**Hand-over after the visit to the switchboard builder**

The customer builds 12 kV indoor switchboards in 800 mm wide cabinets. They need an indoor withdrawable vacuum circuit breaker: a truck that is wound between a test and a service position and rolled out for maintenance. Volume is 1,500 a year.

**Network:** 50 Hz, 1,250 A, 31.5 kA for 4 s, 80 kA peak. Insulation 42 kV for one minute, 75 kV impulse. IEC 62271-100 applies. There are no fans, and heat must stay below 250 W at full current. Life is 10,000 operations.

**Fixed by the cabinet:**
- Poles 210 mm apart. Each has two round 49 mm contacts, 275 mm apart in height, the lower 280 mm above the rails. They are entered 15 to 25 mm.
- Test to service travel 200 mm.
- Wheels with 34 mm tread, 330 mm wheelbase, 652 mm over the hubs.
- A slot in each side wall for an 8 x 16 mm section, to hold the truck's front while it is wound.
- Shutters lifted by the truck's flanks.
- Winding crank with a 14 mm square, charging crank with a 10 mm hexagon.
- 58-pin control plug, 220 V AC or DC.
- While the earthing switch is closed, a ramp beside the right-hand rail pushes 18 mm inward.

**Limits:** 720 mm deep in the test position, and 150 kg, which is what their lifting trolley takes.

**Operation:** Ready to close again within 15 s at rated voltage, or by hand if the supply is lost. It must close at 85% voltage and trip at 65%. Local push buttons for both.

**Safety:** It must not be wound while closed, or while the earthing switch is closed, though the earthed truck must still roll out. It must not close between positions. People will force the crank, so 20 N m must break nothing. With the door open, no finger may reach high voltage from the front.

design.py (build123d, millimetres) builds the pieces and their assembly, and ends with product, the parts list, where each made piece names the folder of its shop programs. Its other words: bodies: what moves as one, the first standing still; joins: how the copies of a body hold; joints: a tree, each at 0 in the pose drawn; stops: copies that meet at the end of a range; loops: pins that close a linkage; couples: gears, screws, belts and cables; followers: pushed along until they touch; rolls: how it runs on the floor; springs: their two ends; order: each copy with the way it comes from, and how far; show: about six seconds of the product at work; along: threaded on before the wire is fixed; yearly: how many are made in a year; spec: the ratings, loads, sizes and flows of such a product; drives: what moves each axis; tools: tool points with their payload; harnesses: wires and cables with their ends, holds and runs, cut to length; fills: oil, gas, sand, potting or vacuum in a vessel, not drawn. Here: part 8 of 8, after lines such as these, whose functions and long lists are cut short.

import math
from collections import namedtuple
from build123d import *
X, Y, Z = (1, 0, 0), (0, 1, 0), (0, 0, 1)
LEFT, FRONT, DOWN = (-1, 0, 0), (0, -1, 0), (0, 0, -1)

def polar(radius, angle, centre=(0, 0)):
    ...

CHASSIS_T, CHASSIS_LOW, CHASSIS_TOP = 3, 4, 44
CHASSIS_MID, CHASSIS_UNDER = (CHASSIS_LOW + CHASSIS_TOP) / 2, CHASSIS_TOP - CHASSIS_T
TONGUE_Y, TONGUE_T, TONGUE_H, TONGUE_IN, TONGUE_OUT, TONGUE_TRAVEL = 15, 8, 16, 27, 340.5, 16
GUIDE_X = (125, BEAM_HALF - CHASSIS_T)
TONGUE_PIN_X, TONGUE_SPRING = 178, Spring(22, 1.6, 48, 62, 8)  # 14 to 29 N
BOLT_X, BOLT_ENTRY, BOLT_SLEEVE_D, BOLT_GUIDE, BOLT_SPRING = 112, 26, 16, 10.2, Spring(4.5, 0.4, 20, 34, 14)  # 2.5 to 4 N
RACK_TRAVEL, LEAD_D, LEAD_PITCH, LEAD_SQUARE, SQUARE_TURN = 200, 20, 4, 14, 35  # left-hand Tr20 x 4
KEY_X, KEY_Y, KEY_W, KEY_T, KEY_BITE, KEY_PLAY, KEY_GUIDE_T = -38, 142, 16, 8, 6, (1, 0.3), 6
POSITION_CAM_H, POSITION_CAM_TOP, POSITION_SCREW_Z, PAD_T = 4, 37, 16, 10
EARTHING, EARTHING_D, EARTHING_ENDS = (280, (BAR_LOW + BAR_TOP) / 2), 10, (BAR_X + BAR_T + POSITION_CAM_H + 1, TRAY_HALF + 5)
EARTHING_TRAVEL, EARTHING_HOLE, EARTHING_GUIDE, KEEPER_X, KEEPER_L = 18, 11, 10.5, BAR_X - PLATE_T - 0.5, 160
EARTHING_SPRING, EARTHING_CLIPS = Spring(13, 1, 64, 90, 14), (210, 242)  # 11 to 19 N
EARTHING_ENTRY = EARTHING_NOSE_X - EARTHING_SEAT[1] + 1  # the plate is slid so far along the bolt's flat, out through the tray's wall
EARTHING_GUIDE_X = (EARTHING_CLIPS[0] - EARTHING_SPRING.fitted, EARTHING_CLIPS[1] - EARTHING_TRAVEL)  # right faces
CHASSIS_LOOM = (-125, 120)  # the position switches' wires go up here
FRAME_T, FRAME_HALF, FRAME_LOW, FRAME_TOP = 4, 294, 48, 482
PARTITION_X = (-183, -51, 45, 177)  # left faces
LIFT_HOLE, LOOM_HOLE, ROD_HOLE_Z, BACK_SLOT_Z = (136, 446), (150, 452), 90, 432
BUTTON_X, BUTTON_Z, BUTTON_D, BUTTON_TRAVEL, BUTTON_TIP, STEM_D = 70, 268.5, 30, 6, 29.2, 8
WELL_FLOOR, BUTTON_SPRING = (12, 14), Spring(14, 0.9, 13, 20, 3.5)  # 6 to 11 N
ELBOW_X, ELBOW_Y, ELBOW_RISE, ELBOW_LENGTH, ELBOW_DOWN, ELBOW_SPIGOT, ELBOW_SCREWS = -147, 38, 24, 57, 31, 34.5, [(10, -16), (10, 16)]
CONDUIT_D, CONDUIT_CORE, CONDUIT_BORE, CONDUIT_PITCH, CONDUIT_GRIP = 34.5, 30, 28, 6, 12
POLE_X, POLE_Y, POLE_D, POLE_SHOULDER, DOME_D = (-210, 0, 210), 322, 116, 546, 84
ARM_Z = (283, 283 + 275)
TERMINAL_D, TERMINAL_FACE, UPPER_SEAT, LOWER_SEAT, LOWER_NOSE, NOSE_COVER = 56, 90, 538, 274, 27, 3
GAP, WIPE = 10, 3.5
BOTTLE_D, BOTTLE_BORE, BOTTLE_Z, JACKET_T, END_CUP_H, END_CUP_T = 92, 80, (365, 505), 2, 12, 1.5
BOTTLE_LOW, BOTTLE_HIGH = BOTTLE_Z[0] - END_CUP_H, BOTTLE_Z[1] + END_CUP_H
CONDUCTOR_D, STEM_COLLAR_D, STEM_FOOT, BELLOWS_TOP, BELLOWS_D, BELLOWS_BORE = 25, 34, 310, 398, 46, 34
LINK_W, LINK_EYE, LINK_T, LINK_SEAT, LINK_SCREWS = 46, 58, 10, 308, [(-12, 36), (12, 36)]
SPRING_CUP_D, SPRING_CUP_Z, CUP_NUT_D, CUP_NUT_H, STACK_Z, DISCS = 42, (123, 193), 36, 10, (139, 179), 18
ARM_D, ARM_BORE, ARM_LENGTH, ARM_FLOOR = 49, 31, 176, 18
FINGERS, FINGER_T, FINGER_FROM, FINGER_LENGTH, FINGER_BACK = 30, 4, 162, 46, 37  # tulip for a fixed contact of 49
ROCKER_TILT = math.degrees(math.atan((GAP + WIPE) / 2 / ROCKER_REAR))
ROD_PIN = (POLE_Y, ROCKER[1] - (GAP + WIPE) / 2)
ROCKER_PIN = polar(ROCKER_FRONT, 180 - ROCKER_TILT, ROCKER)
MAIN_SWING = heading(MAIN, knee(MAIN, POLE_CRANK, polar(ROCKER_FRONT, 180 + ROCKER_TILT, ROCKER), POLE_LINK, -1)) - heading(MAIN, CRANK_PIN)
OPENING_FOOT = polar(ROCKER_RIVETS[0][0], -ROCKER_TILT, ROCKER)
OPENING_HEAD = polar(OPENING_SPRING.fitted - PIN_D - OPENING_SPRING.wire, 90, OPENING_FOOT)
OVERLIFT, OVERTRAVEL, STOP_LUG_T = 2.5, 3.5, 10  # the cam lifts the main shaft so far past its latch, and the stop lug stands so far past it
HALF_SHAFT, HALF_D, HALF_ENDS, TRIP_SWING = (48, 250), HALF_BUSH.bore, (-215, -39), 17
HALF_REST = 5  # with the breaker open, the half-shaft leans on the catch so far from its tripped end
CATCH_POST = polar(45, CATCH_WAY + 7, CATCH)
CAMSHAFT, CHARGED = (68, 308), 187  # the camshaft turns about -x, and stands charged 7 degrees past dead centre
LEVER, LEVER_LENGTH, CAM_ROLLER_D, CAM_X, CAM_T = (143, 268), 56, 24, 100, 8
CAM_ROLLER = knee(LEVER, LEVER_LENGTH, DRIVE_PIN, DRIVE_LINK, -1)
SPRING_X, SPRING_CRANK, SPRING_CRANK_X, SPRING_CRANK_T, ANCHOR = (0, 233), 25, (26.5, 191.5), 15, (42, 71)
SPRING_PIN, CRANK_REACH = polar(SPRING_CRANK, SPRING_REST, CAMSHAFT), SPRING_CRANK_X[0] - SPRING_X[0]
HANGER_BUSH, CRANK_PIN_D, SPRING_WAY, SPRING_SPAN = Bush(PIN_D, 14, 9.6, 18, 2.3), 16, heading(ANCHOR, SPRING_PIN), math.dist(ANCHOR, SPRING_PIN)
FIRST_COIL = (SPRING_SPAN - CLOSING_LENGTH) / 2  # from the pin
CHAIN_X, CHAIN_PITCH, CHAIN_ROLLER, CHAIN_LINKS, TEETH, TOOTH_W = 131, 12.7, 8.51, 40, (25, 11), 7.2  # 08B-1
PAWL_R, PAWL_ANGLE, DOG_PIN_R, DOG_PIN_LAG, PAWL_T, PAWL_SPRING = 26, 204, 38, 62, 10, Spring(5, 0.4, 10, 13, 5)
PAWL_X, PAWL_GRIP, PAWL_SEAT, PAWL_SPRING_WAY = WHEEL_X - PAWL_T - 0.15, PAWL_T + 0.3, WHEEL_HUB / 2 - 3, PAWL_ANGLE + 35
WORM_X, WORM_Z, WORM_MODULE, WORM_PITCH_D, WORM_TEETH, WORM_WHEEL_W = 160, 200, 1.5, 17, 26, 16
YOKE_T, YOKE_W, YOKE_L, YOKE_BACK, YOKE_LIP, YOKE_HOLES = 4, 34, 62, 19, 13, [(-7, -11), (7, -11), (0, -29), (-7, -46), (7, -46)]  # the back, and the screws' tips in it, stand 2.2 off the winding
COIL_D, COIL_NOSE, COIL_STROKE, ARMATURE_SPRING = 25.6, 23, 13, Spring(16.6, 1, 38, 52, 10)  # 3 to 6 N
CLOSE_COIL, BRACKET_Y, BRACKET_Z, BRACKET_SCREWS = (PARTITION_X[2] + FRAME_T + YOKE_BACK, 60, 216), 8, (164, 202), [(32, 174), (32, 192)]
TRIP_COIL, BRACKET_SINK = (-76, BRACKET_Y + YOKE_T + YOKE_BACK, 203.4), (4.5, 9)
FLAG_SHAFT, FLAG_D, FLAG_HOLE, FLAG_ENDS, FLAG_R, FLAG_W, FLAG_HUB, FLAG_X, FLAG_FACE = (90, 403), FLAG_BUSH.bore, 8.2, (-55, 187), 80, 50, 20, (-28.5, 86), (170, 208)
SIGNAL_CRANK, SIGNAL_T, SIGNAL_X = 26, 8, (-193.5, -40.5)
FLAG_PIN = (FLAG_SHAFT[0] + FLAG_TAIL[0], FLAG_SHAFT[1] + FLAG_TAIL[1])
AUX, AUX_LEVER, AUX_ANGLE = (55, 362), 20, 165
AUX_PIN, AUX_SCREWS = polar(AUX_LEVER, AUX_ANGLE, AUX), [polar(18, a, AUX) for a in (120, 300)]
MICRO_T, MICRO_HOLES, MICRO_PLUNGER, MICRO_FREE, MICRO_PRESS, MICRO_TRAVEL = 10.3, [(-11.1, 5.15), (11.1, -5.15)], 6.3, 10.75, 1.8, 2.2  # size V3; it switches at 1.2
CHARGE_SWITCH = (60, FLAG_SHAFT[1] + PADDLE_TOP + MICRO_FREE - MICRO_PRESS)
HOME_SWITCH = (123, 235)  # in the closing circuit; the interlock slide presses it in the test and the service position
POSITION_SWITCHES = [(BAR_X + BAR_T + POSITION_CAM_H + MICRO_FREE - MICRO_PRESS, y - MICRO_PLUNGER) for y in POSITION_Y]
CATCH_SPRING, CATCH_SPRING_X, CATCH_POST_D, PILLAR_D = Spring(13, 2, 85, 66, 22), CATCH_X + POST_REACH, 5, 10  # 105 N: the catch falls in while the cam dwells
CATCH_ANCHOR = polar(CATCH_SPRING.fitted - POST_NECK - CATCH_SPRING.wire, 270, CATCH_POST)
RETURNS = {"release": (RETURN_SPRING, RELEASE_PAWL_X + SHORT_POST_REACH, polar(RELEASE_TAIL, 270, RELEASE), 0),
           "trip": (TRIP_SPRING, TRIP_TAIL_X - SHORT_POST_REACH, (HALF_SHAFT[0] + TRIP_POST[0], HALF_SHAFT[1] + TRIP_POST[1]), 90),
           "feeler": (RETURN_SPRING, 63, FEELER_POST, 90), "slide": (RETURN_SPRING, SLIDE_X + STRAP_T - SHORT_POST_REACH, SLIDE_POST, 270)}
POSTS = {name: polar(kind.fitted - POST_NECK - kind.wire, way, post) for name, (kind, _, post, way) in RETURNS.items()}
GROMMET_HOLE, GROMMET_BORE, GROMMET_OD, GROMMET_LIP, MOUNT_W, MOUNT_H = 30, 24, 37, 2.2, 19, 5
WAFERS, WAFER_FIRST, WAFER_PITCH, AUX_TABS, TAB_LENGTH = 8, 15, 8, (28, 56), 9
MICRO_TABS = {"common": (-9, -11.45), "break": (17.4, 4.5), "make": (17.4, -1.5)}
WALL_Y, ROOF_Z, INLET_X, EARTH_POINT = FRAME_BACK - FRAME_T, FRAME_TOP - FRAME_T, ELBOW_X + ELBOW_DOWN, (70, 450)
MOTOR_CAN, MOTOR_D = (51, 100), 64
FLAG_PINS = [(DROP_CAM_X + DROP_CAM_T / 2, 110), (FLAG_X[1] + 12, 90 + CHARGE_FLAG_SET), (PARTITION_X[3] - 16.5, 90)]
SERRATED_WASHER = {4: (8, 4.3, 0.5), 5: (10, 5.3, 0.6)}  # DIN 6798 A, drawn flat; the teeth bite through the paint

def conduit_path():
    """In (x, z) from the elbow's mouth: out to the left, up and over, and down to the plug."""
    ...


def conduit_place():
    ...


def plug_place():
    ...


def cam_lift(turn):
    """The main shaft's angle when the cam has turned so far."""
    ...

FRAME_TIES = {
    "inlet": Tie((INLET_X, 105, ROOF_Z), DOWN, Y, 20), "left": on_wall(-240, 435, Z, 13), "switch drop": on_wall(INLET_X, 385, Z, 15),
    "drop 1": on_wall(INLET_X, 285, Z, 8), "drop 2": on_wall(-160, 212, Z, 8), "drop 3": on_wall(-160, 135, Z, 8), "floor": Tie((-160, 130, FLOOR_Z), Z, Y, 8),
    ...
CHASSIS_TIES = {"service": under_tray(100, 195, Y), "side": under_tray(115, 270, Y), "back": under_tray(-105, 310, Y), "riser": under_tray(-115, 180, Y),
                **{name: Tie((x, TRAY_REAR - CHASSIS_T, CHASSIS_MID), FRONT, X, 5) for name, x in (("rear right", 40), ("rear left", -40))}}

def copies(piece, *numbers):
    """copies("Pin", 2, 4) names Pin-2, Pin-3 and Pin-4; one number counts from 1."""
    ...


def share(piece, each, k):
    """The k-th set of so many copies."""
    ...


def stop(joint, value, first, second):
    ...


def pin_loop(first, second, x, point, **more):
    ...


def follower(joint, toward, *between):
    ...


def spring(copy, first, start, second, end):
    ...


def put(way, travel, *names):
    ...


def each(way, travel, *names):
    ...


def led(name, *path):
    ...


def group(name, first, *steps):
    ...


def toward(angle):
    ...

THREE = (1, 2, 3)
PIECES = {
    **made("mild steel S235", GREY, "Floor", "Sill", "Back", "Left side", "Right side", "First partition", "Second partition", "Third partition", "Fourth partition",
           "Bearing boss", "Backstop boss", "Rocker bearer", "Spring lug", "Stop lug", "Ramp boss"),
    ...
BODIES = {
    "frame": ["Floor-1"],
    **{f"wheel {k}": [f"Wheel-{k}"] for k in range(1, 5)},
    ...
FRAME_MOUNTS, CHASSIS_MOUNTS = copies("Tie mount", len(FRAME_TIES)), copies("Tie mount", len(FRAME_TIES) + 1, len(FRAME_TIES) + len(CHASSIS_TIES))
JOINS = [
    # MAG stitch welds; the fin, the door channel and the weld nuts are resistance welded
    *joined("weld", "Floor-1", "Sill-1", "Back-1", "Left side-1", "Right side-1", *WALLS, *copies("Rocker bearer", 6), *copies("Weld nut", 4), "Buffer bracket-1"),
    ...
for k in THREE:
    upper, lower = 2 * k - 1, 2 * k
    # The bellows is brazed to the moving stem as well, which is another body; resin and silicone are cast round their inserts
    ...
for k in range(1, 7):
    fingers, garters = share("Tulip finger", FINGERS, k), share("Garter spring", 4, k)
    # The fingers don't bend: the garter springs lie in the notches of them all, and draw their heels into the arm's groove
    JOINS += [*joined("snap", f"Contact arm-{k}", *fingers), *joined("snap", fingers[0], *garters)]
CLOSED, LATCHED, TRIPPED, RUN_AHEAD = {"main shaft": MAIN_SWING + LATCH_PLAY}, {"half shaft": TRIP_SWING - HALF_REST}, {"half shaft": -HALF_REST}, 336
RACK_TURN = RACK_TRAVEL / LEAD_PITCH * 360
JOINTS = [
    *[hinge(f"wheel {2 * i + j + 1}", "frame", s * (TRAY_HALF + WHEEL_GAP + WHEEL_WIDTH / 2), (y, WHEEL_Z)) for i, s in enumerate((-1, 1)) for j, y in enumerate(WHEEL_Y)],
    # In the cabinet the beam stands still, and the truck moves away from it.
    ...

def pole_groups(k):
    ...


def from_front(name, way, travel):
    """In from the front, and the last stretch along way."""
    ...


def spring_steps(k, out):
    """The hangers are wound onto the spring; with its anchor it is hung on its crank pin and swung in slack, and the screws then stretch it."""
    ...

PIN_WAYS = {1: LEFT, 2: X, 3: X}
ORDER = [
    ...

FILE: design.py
    from_front("Flag rod-1", X, 7), from_front("@state flag", X, 8), *each(FRONT, 170, "@feeler", "Charge flag-1", "Switch paddle-1"), put(LEFT, 490, "Flag shaft-1"), put(Z, 20, *copies("Flag shaft clip", 3)),
    *[from_front(pin, toward(angle), 55) for pin, (_, angle) in zip(copies("Flag pin", 3), FLAG_PINS)], led("Return spring-2", [0, -10, 0], [0, 0, 10], [0, -120, 0]), put(FRONT, 15, *copies("Link stud clip", 3, 4)),
    {"group": "auxiliary switch", "steps": [{"put": ["Auxiliary switch body-1", "Auxiliary switch shaft-1"]}, put(LEFT, 20, "Switch lever-1"), put(toward(AUX_ANGLE - 90), 25, "Flag pin-4")]},
    put(FRONT, 90, "@auxiliary switch"), *[from_front(screw, LEFT, 32) for screw in copies("Auxiliary switch screw", 2)], put(LEFT, 20, "Link stud-2"), put(FRONT, 15, "Link stud clip-2"),
    group("counter", "Counter bracket-1", put(FRONT, 40, "Counter body-1", "Counter plunger-1"), put(Y, 20, *copies("Counter screw", 2))),
    put(FRONT, 50, "@counter"), put(X, 15, *copies("Counter bracket screw", 2)),
    group("board", "Control board-1", put(LEFT, 20, *copies("Board standoff", 3)), put(X, 20, *copies("Board screw", 3)), put(LEFT, 20, "Board base-1")),
    put(FRONT, 130, "@board"), put(LEFT, 20, *copies("Standoff screw", 3)),
    put(FRONT, 160, "Hat rail-1"), put(X, 20, *copies("Rail screw", 2)), put(LEFT, 20, *copies("Rail nut", 2)),
    # Closing springs
    *[step for k, out in ((1, LEFT), (2, X)) for step in spring_steps(k, out)],
    # Poles, arms and tulips
    *[step for k in THREE for step in (*pole_groups(k), put(Z, 70, f"@pole {k}"), put(DOWN, 100, *share("Pole washer", 4, k)), put(DOWN, 100, *share("Pole screw", 4, k)),
                                       led(f"Short pin-{k}", [25 * PIN_WAYS[k][0], 0, 0], [0, 0, -40]), put(DOWN, 40, f"Short pin clip-{k}"))],
    *[put(Y, 220, *copies(piece, 6)) for piece in ("Contact arm", "Arm washer", "Arm lock washer", "Arm screw", "Arm sleeve")],
    *[step for k in range(1, 7) for step in (
        group(f"tulip {k}", f"Tulip comb-{k}", put(Y, 20, f"Tulip ring-{k}"),
              *[put((-math.cos(2 * math.pi * i / FINGERS), 0, math.sin(2 * math.pi * i / FINGERS)), 20, finger) for i, finger in enumerate(share("Tulip finger", FINGERS, k))],
              {"put": share("Garter spring", 4, k), "in_place": "wound"}), put(Y, 60, f"@tulip {k}"))],  # the garters are rings, stretched over the fingers
    # Chassis
    group("beam", "Beam-1", put(Y, 20, *copies("Beam gusset", 2)), put(FRONT, 20, "Door channel-1"), put(Y, 65, *copies("Tongue guide", 4), "Lock bar-1", "Position bar-1", *copies("Bolt sleeve", 2)),
          put(Y, 65, *copies("Socket nut", 2), *copies("Tongue spring", 2)), put(LEFT, 320, "Tongue-1"), put(X, 320, "Tongue-2"), put(Y, 65, *copies("Bolt spring", 2)),
          *[{**put(Y, 65, f"Tongue bolt-{k}"), "aside": {f"Tongue-{k}": [-s * BOLT_ENTRY, 0, 0]}} for k, s in ((1, -1), (2, 1))],
          put(Y, 65, *copies("Tongue pin", 2)), put(FRONT, 30, *copies("Handle", 2)), put(Y, 65, *copies("Handle washer", 4)), put(Y, 65, *copies("Handle screw", 4)),
          put(FRONT, 40, "Crank socket-1"), put(FRONT, 40, *copies("Socket screw", 2)), put(Y, 65, "Screw collar-1")),
    group("chassis", "Tray-1", put(DOWN, 50, "Bar guide-1", "Nut bearer-1", "Lock guide-1", "Earthing keeper-1", *copies("Earthing guide", 2)), put(DOWN, 50, *copies("Bearer rib", 2)), put(Z, 20, *copies("Earth bar nut", 2)),
          put(LEFT, 20, "Earth screw nut-1"), put(DOWN, 50, "Racking nut-1", "Earth bar-1", "Switch rail-1"), put(FRONT, 30, *copies("Racking nut washer", 2)), put(FRONT, 30, *copies("Racking nut screw", 2)),
          put(DOWN, 50, *copies("Earth bar washer", 2)), put(DOWN, 50, *copies("Earth bar screw", 2)), put(FRONT, 340, "@beam"), put(FRONT, 410, "Lead screw-1"), put(Z, 45, "Collar pin-1"),
          put(DOWN, 40, "End washer-1", "Position cam-1"), put(Y, 50, "End screw-1"), put(X, 20, "Position cam screw-1"),
          *[put(X, 30, f"Microswitch body-{k}", f"Microswitch plunger-{k}") for k in (4, 5)], put(DOWN, 50, *copies("Position switch screw", 4), *CHASSIS_MOUNTS),
          *[step for k, out, back in ((1, LEFT, X), (2, X, LEFT)) for step in (*[put(out, 50, *share(piece, 2, k)) for piece in ("Wheel washer", "Wheel", "Wheel axle")], put(back, 25, *share("Axle nut", 2, k)))],
          put(DOWN, 40, "Earthing spring-1"), put(X, 260, "Earthing bolt-1"), put(DOWN, 30, *copies("Earthing bolt clip", 2)), led("Earthing plate-1", [0.5 - EARTHING_ENTRY, 0, 0], [0, 0, -30]),
          put(DOWN, 30, *copies("Earthing plate washer", 2)), put(DOWN, 30, *copies("Earthing plate screw", 2)), put(X, 20, "Earth screw-1")),
    put(DOWN, 30, *copies("Frame washer", 4)), put(DOWN, 40, "@chassis"), put(DOWN, 60, *copies("Frame lock washer", 4)), put(DOWN, 70, *copies("Frame screw", 4)),
    # Ramps, shields, plug and cover
    *[step for k, out, wing in ((1, LEFT, "Left wing-1"), (2, X, "Right wing-1")) for step in (
        put(out, 40, f"Ramp-{k}", f"Large cap-{k}", f"Small cap-{k}", wing), put(out, 40, *share("Ramp washer", 2, k), *share("Wing washer", 2, k)),
        put(out, 50, *share("Ramp screw", 2, k), *share("Wing screw", 2, k)))],
    group("shield", "Upper shield-1", put(FRONT, 30, "Plug fin-1")), put(Z, 170, "@shield"),
    put(FRONT, 70, *copies("Shield washer", 4)), put(FRONT, 70, *copies("Shield screw", 4)), put(Y, 40, *copies("Shield nut", 4)),
    group("plug", "Elbow-1", put(LEFT, 20, "Conduit-1"), put(tuple(plug_place().x_axis.direction), 30, "Plug hood-1", "Plug lever-1")),
    led("@plug", [0, 0, 7], [0, -100, 0]), put(DOWN, 25, *copies("Elbow screw", 2)),
    group("trip button", "Trip button-1", put(Y, 20, "Button stem-1")), group("close button", "Close button-1", put(Y, 20, "Button stem-2")),
    group("cover", "Fascia-1", put(Y, 20, *copies("Pane", 2), "Counter pane-1"), put(FRONT, 30, *copies("Button spring", 2)), *each(FRONT, 45, "@trip button", "@close button"),
          put(LEFT, 20, *copies("Button clip", 2)), put(Y, 40, "Front cover-1"), put(Y, 20, *copies("Fascia screw", 6))),
    put(FRONT, 70, "@cover"), put(FRONT, 20, *copies("Cover washer", 2)), put(FRONT, 20, *copies("Cover screw", 2)), put(Z, 12, *copies("Cover top washer", 2)), put(Z, 12, *copies("Cover top screw", 2)),
]


def tied(ties, mounts):
    return {name: {"tie": mount, "at": Vector(tie.foot) + Vector(tie.up) * (MOUNT_H + tie.bundle / 2), "along": tie.along} for (name, tie), mount in zip(ties.items(), mounts)}


def breakout(x, y, z, along):
    return {"at": [x, y, z], "along": along}


def in_conduit(part):
    """A point of the conduit's axis, so far from the elbow."""
    return (conduit_place() * Pos(conduit_path() @ part)).position


def terminals(on, by, at, out, row=None, pitch=None, **more):
    return {"on": on, "by": by, "at": at, "out": out, **({"row": row, "pitch": pitch} if row else {}), **more}


def switch_tabs(rear, upper):
    """One row of the auxiliary switch, from the partition's side."""
    y, z = AUX[0] + rear * AUX_TABS[0] / 2, AUX[1] + upper * (AUX_TABS[1] / 2 - 2)
    pins = {str(k + 1): [PARTITION_X[0] + FRAME_T + WAFER_FIRST + k * WAFER_PITCH, y, z] for k in range(WAFERS)}
    return terminals("Auxiliary switch body-1", "spade 4.8", [(pins["1"][0] + pins[str(WAFERS)][0]) / 2, y, z], (0, 0, upper), X, WAFER_PITCH, pins=pins, fitted_in_place=True)


def charge_tab(k, tab):
    u, v = MICRO_TABS[tab]
    return terminals(f"Microswitch body-{k}", "spade 4.8", [PARTITION_X[3] - (k - 0.5) * MICRO_T, CHARGE_SWITCH[0] - u, CHARGE_SWITCH[1] - v], Z if tab == "common" else FRONT)


def position_tab(k, tab):
    (x, y), (u, v) = POSITION_SWITCHES[k - 4], MICRO_TABS[tab]
    return terminals(f"Microswitch body-{k}", "spade 4.8", [x - v, y + u, CHASSIS_UNDER - PAD_T - MICRO_T / 2], X if tab == "common" else Y)


def home_tab(tab):
    u, v = MICRO_TABS[tab]
    return terminals("Microswitch body-6", "spade 4.8", [PARTITION_X[2] - MICRO_T / 2, HOME_SWITCH[0] + u, HOME_SWITCH[1] + v], DOWN if tab == "common" else Y)


def wrapped(*via):
    return {"via": via, "cover": "spiral"}


def sleeved(*via):
    return {"via": via, "cover": "sleeve"}


def wires(size, amps, *listed):
    return [[net, start, end, size, amps] for net, start, end in listed]


def bullets(unit, half, mate):
    """One half of the bullet connectors between the loom and a unit's own leads."""
    at, way = BULLETS[unit]
    return {"by": "bullet", "at": at, "out": [half * c for c in way], "row": X, "pitch": 8, "mates": mate}


def leads(unit, end, run, amps, nets, *ties):
    return {"name": f"{unit.capitalize()} leads", "after": "Elbow screw-2", "ends": {"unit": end, "loom": bullets(unit, -1, f"Control loom.{unit}")},
            "holds": {tie: FRAME_HOLDS[tie] for tie in ties}, "runs": [sleeved("loom", *run, "unit")],
            "wires": wires("1 mm2 black", amps, *[(net, f"loom.{k}", f"unit.{k}") for k, net in enumerate(nets, 1)])}


# Pins of the control plug for the spare auxiliary contacts, by wafer
SPARE_MAKE = {3: (7, 17), 4: (2, 12), 5: (5, 15), 6: (9, 19), 7: (21, 41), 8: (6, 16)}
SPARE_BREAK = {2: (8, 18), 3: (22, 32), 4: (3, 13), 5: (23, 33), 6: (28, 38), 7: (29, 39), 8: (27, 37)}
CHARGE_LEADS = [(1, "common", 37), (1, "make", 90), (2, "common", 31), (2, "make", 85), (2, "break", 90), (3, "common", 29), (3, "break", 90)]
COUPLING = [CHASSIS_LOOM[0], 60, 80]
BULLETS = {"motor": ((150, 168, 228), Z), "closing coil": ((58, 116, 283), Z), "trip coil": ((-150, 32, 112), DOWN)}  # where, and the way to the loom
FRAME_HOLDS = tied(FRAME_TIES, FRAME_MOUNTS)
CONTROL_LOOM = {
    "name": "Control loom", "after": "Elbow screw-2",
    "ends": {
        "plug": {"on": "Plug hood-1", "drawn": "Plug hood-1", "by": "heavy-duty 58", "at": (plug_place() * Pos(CONDUIT_GRIP, 0, 0)).position, "out": -plug_place().x_axis.direction,
                 "fitted_in_place": True},
        **{ref: {"board": "Control board-1", "ref": ref, "keyed": "coding pins", "fitted_in_place": True} for ref in ("J1", "J2", "J3")},
        "make front": switch_tabs(-1, 1), "make rear": switch_tabs(1, 1), "break front": switch_tabs(-1, -1), "break rear": switch_tabs(1, -1),
        **{f"S{k} {tab}": charge_tab(k, tab) for k, tab, _ in CHARGE_LEADS}, **{f"S6 {tab}": home_tab(tab) for tab in ("common", "make")},
        **{unit: bullets(unit, 1, f"{unit.capitalize()} leads.loom") for unit in BULLETS},
        "earth": {**terminals("Earth terminal-1", "ring M4", [PARTITION_X[1] - SERRATED_WASHER[4][2], *EARTH_POINT], Y), "row": LEFT},
        "chassis": {"by": "Mini-Fit 2x2", "at": COUPLING, "out": FRONT, "row": X, "mates": "Position loom.frame"},
    },
    "holds": {
        **{name: hold for name, hold in FRAME_HOLDS.items() if name != "motor 3"},
        "elbow": breakout(*in_conduit(0), X), "tee": breakout(INLET_X, *LOOM_HOLE, X), "to J3": breakout(-240, 150, 405, Z), "to J2": breakout(-240, 140, 370, Z),
        "to make": breakout(INLET_X, 154, 413, Z), "to break": breakout(INLET_X, 155, 335, Z), "to trip coil": breakout(-160, 80, 64, Y),
        "to home switch": breakout(26, 153, LOOM_HOLE[1], X), "home switch": breakout(24, 160, 262, Z),
        "to closing coil": breakout(70, 153, LOOM_HOLE[1], X), "to motor": breakout(145, 153, LOOM_HOLE[1], X), "to switches": breakout(152, 80, 467, Y),
    },
    "runs": [
        {"via": ["plug", 482, *[in_conduit(k / 12) for k in range(11, 0, -1)], "elbow"], "in": "Conduit-1", "cover": "tape"},  # taped, so that it can be drawn in
        ["elbow", 125, [INLET_X - 6, ELBOW_Y, 498], [INLET_X, ELBOW_Y, ROOF_Z], [INLET_X, 48, 459], [INLET_X, 72, 456], "inlet"],
        wrapped("inlet", 49, "tee"), ["tee", 100, "earth"],
        wrapped("tee", 140, [PARTITION_X[0], *LOOM_HOLE], "left", 33, "to J3", 38, "to J2"), ["to J3", 80, "J3"], ["to J2", 78, "J2"], ["to J2", 112, "J1"],
        wrapped("tee", 41, "to make", 29, "switch drop", 53, "to break", 52, "drop 1", 98, "drop 2", 82, "drop 3", 120, "floor", 52, "to trip coil"),
        ["to make", 140, "make front"], ["to make", 110, "make rear"], ["to break", 140, "break front"], ["to break", 110, "break rear"],
        sleeved("to trip coil", 72, "trip coil"), ["to trip coil", 65, "chassis"],
        wrapped("tee", 121, [PARTITION_X[1], *LOOM_HOLE], "middle", 29, "to home switch", 46, [PARTITION_X[2], *LOOM_HOLE], "to closing coil", 36, "right", 41, "to motor"),
        sleeved("to home switch", 61, "home 1", 98, "home 2", 40, "home switch"), ["home switch", 105, "S6 common"], ["home switch", 48, "S6 make"],
        sleeved("to closing coil", 60, "coil 1", 56, "coil 2", 82, "closing coil"),
        sleeved("to motor", 70, "motor 1", 97, "motor 2", 55, "motor"),
        wrapped("to motor", 59, "switches", 21, "to switches"), *[["to switches", length, f"S{k} {tab}"] for k, tab, length in CHARGE_LEADS],
    ],

    "wires": [
        # The motor runs until the paddle lets go of microswitches 1 and 2; the second then reports "charged".
        *wires("1 mm2 black", 0.4, ("MOTOR_IN_L", "plug.25", "S2 common.1"), ("MOTOR_L", "S2 make.1", "J1.3"), ("MOTOR_IN_N", "plug.35", "S1 common.1"), ("MOTOR_N", "S1 make.1", "J1.5"),
               ("MOTOR+", "J1.7", "motor.1"), ("MOTOR-", "J1.1", "motor.2"), ("CHARGED", "S2 break.1", "plug.26")),
        # Closing: microswitch 6 (the truck is home), the coil, microswitch 3 (charged), break contact 1 (open) and the break contact of the board's relay lie in series.
        *wires("1 mm2 black", 1.1, ("CLOSE_L", "plug.4", "J3.3"), ("CLOSE_N", "plug.14", "J3.5"), ("CLOSE+", "J3.7", "S6 common.1"), ("CLOSE_HOME", "S6 make.1", "closing coil.1"),
               ("CLOSE_COIL", "closing coil.2", "S3 common.1"), ("CLOSE_CHARGED", "S3 break.1", "break front.1"), ("CLOSE_OPEN", "break rear.1", "J3.13")),
        # Anti-pump: make contact 2 pulls the relay in, and it holds itself for as long as the command stays.
        *wires("0.75 mm2 black", 0.01, ("RELAY_HOLD", "J3.11", "make front.2"), ("CLOSE-", "make rear.2", "J3.9")),
        # Tripping: make contact 1 cuts the coil off once the breaker is open.
        *wires("1 mm2 black", 1.1, ("TRIP_L", "plug.31", "J2.3"), ("TRIP_N", "J2.5", "make rear.1"), ("TRIP_IN_N", "make front.1", "plug.30"), ("TRIP+", "J2.7", "trip coil.1"), ("TRIP-", "J2.1", "trip coil.2")),
        *wires("0.75 mm2 black", 1, *[(f"AUX_{pin}", f"plug.{pin}", f"{kind} {row}.{wafer}") for kind, spare in (("make", SPARE_MAKE), ("break", SPARE_BREAK))
                                      for wafer, pins in spare.items() for pin, row in zip(pins, ("front", "rear"))]),
        *wires("0.75 mm2 black", 0.1, ("SERVICE_A", "plug.56", "chassis.1"), ("SERVICE_B", "plug.57", "chassis.2"), ("TEST_A", "plug.52", "chassis.3"), ("TEST_B", "plug.53", "chassis.4")),
        ["PE", "plug.40", "earth.1", "2.5 mm2 green-yellow"],
    ],
}
UNIT_LEADS = [
    leads("motor", terminals("Gear motor case-1", "lead", [150, MOTOR_CAN[0] + MOTOR_D / 2, MOTOR_CAN[1]], Y, X, 3), [85, "motor 3", 145], 0.4, ("MOTOR+", "MOTOR-"), "motor 3"),
    leads("closing coil", terminals("Solenoid coil-1", "lead", Vector(CLOSE_COIL) + (0, 50, COIL_D / 2), Z, Y, 3), [42], 1.1, ("CLOSE_HOME", "CLOSE_COIL")),
    leads("trip coil", terminals("Solenoid coil-2", "lead", Vector(TRIP_COIL) - (COIL_D / 2, 0, 50), LEFT, Z, 3), [82], 1.1, ("TRIP+", "TRIP-")),
]
POSITION_LOOM = {
    "name": "Position loom", "after": "Frame screw-4",
    "ends": {"frame": {"by": "Mini-Fit 2x2", "at": COUPLING, "out": Y, "row": X, "mates": "Control loom.chassis"},
             **{f"S{k} {tab}": position_tab(k, tab) for k in (4, 5) for tab in ("common", "make")}},
    "holds": {**tied(CHASSIS_TIES, CHASSIS_MOUNTS), "to test switch": breakout(100, 375, 30, (1, -1, 0))},
    "runs": [["S4 common", 95, "service"], ["S4 make", 65, "service"], ["S5 common", 70, "to test switch"], ["S5 make", 51, "to test switch"],
             sleeved("service", 79, "side", 110, "to test switch", 66, "rear right", 81, "rear left", 125, "back", 132, "riser", 130, [*CHASSIS_LOOM, FRAME_LOW], "frame")],
    "wires": wires("0.75 mm2 black", 0.1, ("SERVICE_A", "frame.1", "S4 common.1"), ("SERVICE_B", "frame.2", "S4 make.1"), ("TEST_A", "frame.3", "S5 common.1"), ("TEST_B", "frame.4", "S5 make.1")),
}


def switching(sprocket, close, trip, stroke):
    """The charged breaker is closed by one button or coil, latches, and is tripped by the other."""
    return [{"move": {close: stroke}, "seconds": 0.2},
            *[{"move": {"sprocket": sprocket, "camshaft": turn - CHARGED, "main shaft": cam_lift(turn + 6)}, "seconds": 0.1, "steady": True} for turn in (230, 274, 287, 360)],
            {"move": {close: 0, **LATCHED}, "seconds": 0.1}, {"move": CLOSED, "seconds": 0.1}, {"move": {trip: stroke, **TRIPPED}, "seconds": 0.2},
            {"move": {"main shaft": 0}, "seconds": 0.2}, {"move": {trip: 0, "half shaft": 0}, "seconds": 0.1}]


product = {
    "name": "Indoor withdrawable vacuum circuit breaker, 12 kV 1250 A",
    "yearly": 1500,
    "pieces": PIECES,
    "bodies": BODIES,
    "joins": JOINS,
    "joints": JOINTS,
    "stops": [
        stop("racking", 0, "Screw collar-1", "Tray-1"), stop("racking", RACK_TRAVEL, "End washer-1", "Racking nut-1"),
        *[stop(f"tongue {k}", value, f"Handle-{k}", "Beam-1") for k in (1, 2) for value in (0, TONGUE_TRAVEL)],
        stop("earthing bolt", 0, "Earthing plate-1", "Tray-1"), stop("earthing bolt", EARTHING_TRAVEL, "Earthing bolt clip-2", "Earthing guide-2"),
        stop("trip button", 0, "Button clip-1", "Fascia-1"), stop("trip button", BUTTON_TRAVEL, "Trip button-1", "Fascia-1"),
        stop("close button", 0, "Button clip-2", "Fascia-1"), stop("close button", BUTTON_TRAVEL, "Close button-1", "Fascia-1"),
        stop("release shaft", 0, "Closing pawl-1", "Stop pin-1"), stop("half shaft", TRIP_SWING - HALF_REST, "Trip plate-1", "Adjusting screw-1"),
        *[item for k, name in ((1, "closing coil"), (2, "trip coil")) for item in (
            stop(name, 0, f"Push pin clip-{k}", f"Solenoid core-{k}"), stop(name, COIL_STROKE, f"Push pin-{k}", f"Solenoid core-{k}"))],
        stop("main shaft", 0, "Buffer arm-1", "Buffer bracket-1"), stop("main shaft", MAIN_SWING + OVERTRAVEL, "Buffer arm-1", "Stop lug-1"),
    ],
    "loops": [
        pin_loop("drive link", "roller lever", CAM_X, CAM_ROLLER),
        *[pin_loop(f"upper hanger {k}", "camshaft", x, SPRING_PIN) for k, x in enumerate(SPRING_X, 1)],
        *[pin_loop(f"pole link {k}", f"rocker {k}", x, ROCKER_PIN) for k, x in zip(THREE, POLE_X)],
        *[pin_loop(f"rocker {k}", f"plunger {k}", x, ROD_PIN, type="slot", along=toward(-ROCKER_TILT)) for k, x in zip(THREE, POLE_X)],
        pin_loop("racking lock", "rocker 2", KEY_X, ROCKER_PIN, type="slot", along=Y),
        pin_loop("flag rod", "state flag", FLAG_X[0] - 2, FLAG_PIN), pin_loop("switch rod", "auxiliary switch", SIGNAL_X[0] - 2, AUX_PIN),
    ],
    "couples": [
        {"follows": "racking", "drive": "lead screw", "ratio": LEAD_PITCH / 360, "between": ["Racking nut-1", "Lead screw-1"], "left": True},
        # The motor drives the sprocket, at which its drive is rated; the worm wheel drives the same shaft one way only, by its roller clutch, and is not coupled to it
        {"follows": "motor", "drive": "sprocket", "between": ["Small sprocket-1", "Large sprocket-1"], "belt": "Chain-1"},
        {"follows": "worm wheel", "drive": "worm", "ratio": -1 / WORM_TEETH, "between": ["Worm wheel-1", "Worm-1"]},
    ],
    "followers": [
        follower("interlock", -1, "Interlock slide-1", "Position bar-1"),
        follower("release shaft", -1, "Close plate-1", "Button stem-2", "Push pin-1"),
        follower("reclosing lock", 1, "Reclosing lock-1", "Drive link-1", "Close plate-1", "Release shaft-1"),
        *[follower(f"tongue bolt {k}", 1, f"Tongue bolt-{k}", "Tray-1") for k in (1, 2)],
        follower("drive pawl", -1, "Drive pawl-1", "Limit rod-1"),
        follower("charge flag", 1, "Feeler-1", "Drop cam-1"),
        follower("catch", 1, "Latch roller-1", "Latch cam-1"),
        *[follower(f"contact {k}", 1, f"Cup nut-{k}", f"Plunger-{k}") for k in THREE],
        follower("buffer", 1, "Buffer rod-1", "Buffer arm-1"),
        follower("counter", 1, "Counter plunger-1", "State flag-1"),
        *[follower(f"microswitch {k}", 1, f"Microswitch plunger-{k}", cam) for k, cam in enumerate(3 * ["Switch paddle-1"] + 2 * ["Position cam-1"] + ["Trip stud-2"], 1)],
    ],
    "springs": [
        *[spring(f"Tongue spring-{k}", "racking", [s * (GUIDE_X[0] + CHASSIS_T), TONGUE_Y, CHASSIS_MID], f"tongue {k}", [s * (TONGUE_PIN_X - 2), TONGUE_Y, CHASSIS_MID]) for k, s in ((1, -1), (2, 1))],
        *[spring(f"Button spring-{k}", "frame", [x, WELL_FLOOR[0], BUTTON_Z], body, [x, WELL_FLOOR[0] - BUTTON_SPRING.fitted, BUTTON_Z]) for k, x, body in ((1, -BUTTON_X, "trip button"), (2, BUTTON_X, "close button"))],
        spring("Earthing spring-1", "frame", [EARTHING_GUIDE_X[0], *EARTHING], "earthing bolt", [EARTHING_CLIPS[0], *EARTHING]),
        *[spring(f"Closing spring-{k}", f"lower hanger {k}", [x, *polar(FIRST_COIL, SPRING_WAY, ANCHOR)], f"upper hanger {k}", [x, *polar(-FIRST_COIL, SPRING_WAY, SPRING_PIN)]) for k, x in enumerate(SPRING_X, 1)],
        *[spring(f"Bolt spring-{k}", "racking", [s * BOLT_X, 0, CHASSIS_MID], f"tongue bolt {k}", [s * BOLT_X, BOLT_SPRING.fitted, CHASSIS_MID]) for k, s in ((1, -1), (2, 1))],
        *[spring(f"Armature spring-{k}", "frame", Vector(nose) - Vector(way) * YOKE_L, body, Vector(nose) - Vector(way) * (YOKE_L + ARMATURE_SPRING.fitted))
          for k, body, nose, way in ((1, "closing coil", CLOSE_COIL, FRONT), (2, "trip coil", TRIP_COIL, Z))],
        *[item for k, x in zip(THREE, POLE_X) for item in (
            spring(f"Opening spring-{k}", f"rocker {k}", [x, *OPENING_FOOT], "frame", [x, *OPENING_HEAD]),
            spring(f"Disc spring stack-{k}", f"plunger {k}", [x, POLE_Y, STACK_Z[0]], f"contact {k}", [x, POLE_Y, STACK_Z[1]]),
            spring(f"Bellows-{k}", "frame", [x, POLE_Y, BOTTLE_LOW + END_CUP_T], f"contact {k}", [x, POLE_Y, BELLOWS_TOP]),
            spring(f"Flexible link-{k}", "frame", [x, POLE_Y + LINK_SCREWS[0][1], LOWER_SEAT], f"contact {k}", [x, POLE_Y + 15, LINK_SEAT]))],  # its foils only follow the stem, and press on nothing
        *[spring(copy, body, [x, *post], "frame", [x, *POSTS[name]]) for copy, body, (name, (_, x, post, _))
          in zip(("Return spring-1", "Trip spring-1", "Return spring-2", "Return spring-3"), ("release shaft", "half shaft", "charge flag", "interlock"), RETURNS.items())],
        spring("Catch spring-1", "catch", [CATCH_SPRING_X, *CATCH_POST], "frame", [CATCH_SPRING_X, *CATCH_ANCHOR]),
        spring("Pawl spring-1", "camshaft", [PAWL_X + PAWL_T / 2, *polar(PAWL_SEAT, PAWL_SPRING_WAY, CAMSHAFT)], "drive pawl", [PAWL_X + PAWL_T / 2, *polar(PAWL_SEAT + PAWL_SPRING.fitted, PAWL_SPRING_WAY, CAMSHAFT)]),
    ],
    "rolls": {"along": Y, "wheels": [[f"wheel {k}", f"Wheel-{k}"] for k in range(1, 5)]},
    "drives": [
        # The motor's 36 N m through the chain's 25 : 11; the coils are for pulses only, with their force at rest as rated and pulled in as peak
        {"joint": "sprocket", "by": ["Gear motor case-1", "Gear motor shaft-1"], "rated": 76, "peak": 135, "speed": 26, "brake": False},
        {"joint": "closing coil", "by": ["Solenoid yoke-1", "Armature-1"], "rated": 30, "peak": 70, "speed": 800, "brake": False},
        {"joint": "trip coil", "by": ["Solenoid yoke-2", "Armature-2"], "rated": 30, "peak": 70, "speed": 800, "brake": False},
    ],
    # Main circuit: 12 kV, 1250 A from the cabinet's upper fixed contacts, through tulip, arm, terminal, interrupter and link to the lower ones.
    # Control: 220 V AC or DC, fused in the cabinet. Plug pins 25 and 35 feed the motor (0.32 A), 4 and 14 the closing coil, 31 and 30 the trip coil (1.1 A each); 40 is earth.
    "harnesses": [CONTROL_LOOM, *UNIT_LEADS, POSITION_LOOM],
    "fills": [{"in": f"Envelope-{k}", "of": "vacuum", "litres": 0.5} for k in THREE],
    "order": ORDER,
    "show": [
        {"move": {"tongue 1": TONGUE_TRAVEL, "tongue 2": TONGUE_TRAVEL}, "seconds": 0.3}, {"move": {"tongue 1": 0, "tongue 2": 0}, "seconds": 0.2},
        {"move": {"earthing bolt": EARTHING_TRAVEL}, "seconds": 0.1}, {"move": {"earthing bolt": 0}, "seconds": 0.1},
        {"move": {"worm": CHARGED * TEETH[0] / TEETH[1] * WORM_TEETH, "sprocket": CHARGED, "camshaft": 0}, "seconds": 0.7},
        *switching(CHARGED, "close button", "trip button", BUTTON_TRAVEL),
        {"move": {"lead screw": RACK_TURN, "roll": RACK_TRAVEL}, "seconds": 1.3},
        {"move": {"sprocket": 360, "camshaft": 0}, "seconds": 0.3, "steady": True}, {"move": {"sprocket": 360 + CHARGED, "camshaft": 0}, "seconds": 0.4, "steady": True},
        *switching(360 + CHARGED, "closing coil", "trip coil", COIL_STROKE),
        {"move": {"lead screw": 0, "roll": 0}, "seconds": 1.1},
    ],
    "spec": {"grams": 120000,
             "work": [{"drive": "main shaft", "by": "spring", "out": "contact 2", "travel": GAP}, {"drive": "lead screw", "by": "arm", "out": "racking", "travel": RACK_TRAVEL}],
             # The buffer's blow, the charged springs, the racking crank, and the pull between the arms at a peak of 80 kA
             "loads": [{"joint": "main shaft", "newton_metres": 230}, *[{"on": f"Crank pin-{k}", "newtons": 1370, "way": DOWN, "at": [x, *SPRING_PIN]} for k, x in enumerate(SPRING_X, 1)],
                       {"joint": "lead screw", "newton_metres": 25}, {"on": "Contact arm-4", "newtons": 1100, "way": X, "at": [0, POLE_Y + TERMINAL_FACE + ARM_LENGTH / 2, ARM_Z[1]]}],
             "volts": 12000, "amps": 1250, "hz": 50, "ka": 31.5, "bil_kv": 75, "watts_lost": 210, "cooling": "AN",
             "mates": [*[[f"Tulip comb-{2 * i + j + 1}", "tulip 49", [x, POLE_Y + TERMINAL_FACE + FINGER_FROM + FINGER_LENGTH, z], Y] for i, x in enumerate(POLE_X) for j, z in enumerate(ARM_Z)], ["Hat rail-1", "DIN rail"]],
             "swap": {"pull": FRONT, "grip": "Handle-1", "release": "tongue 1", "live": False, "tools": True}},
}
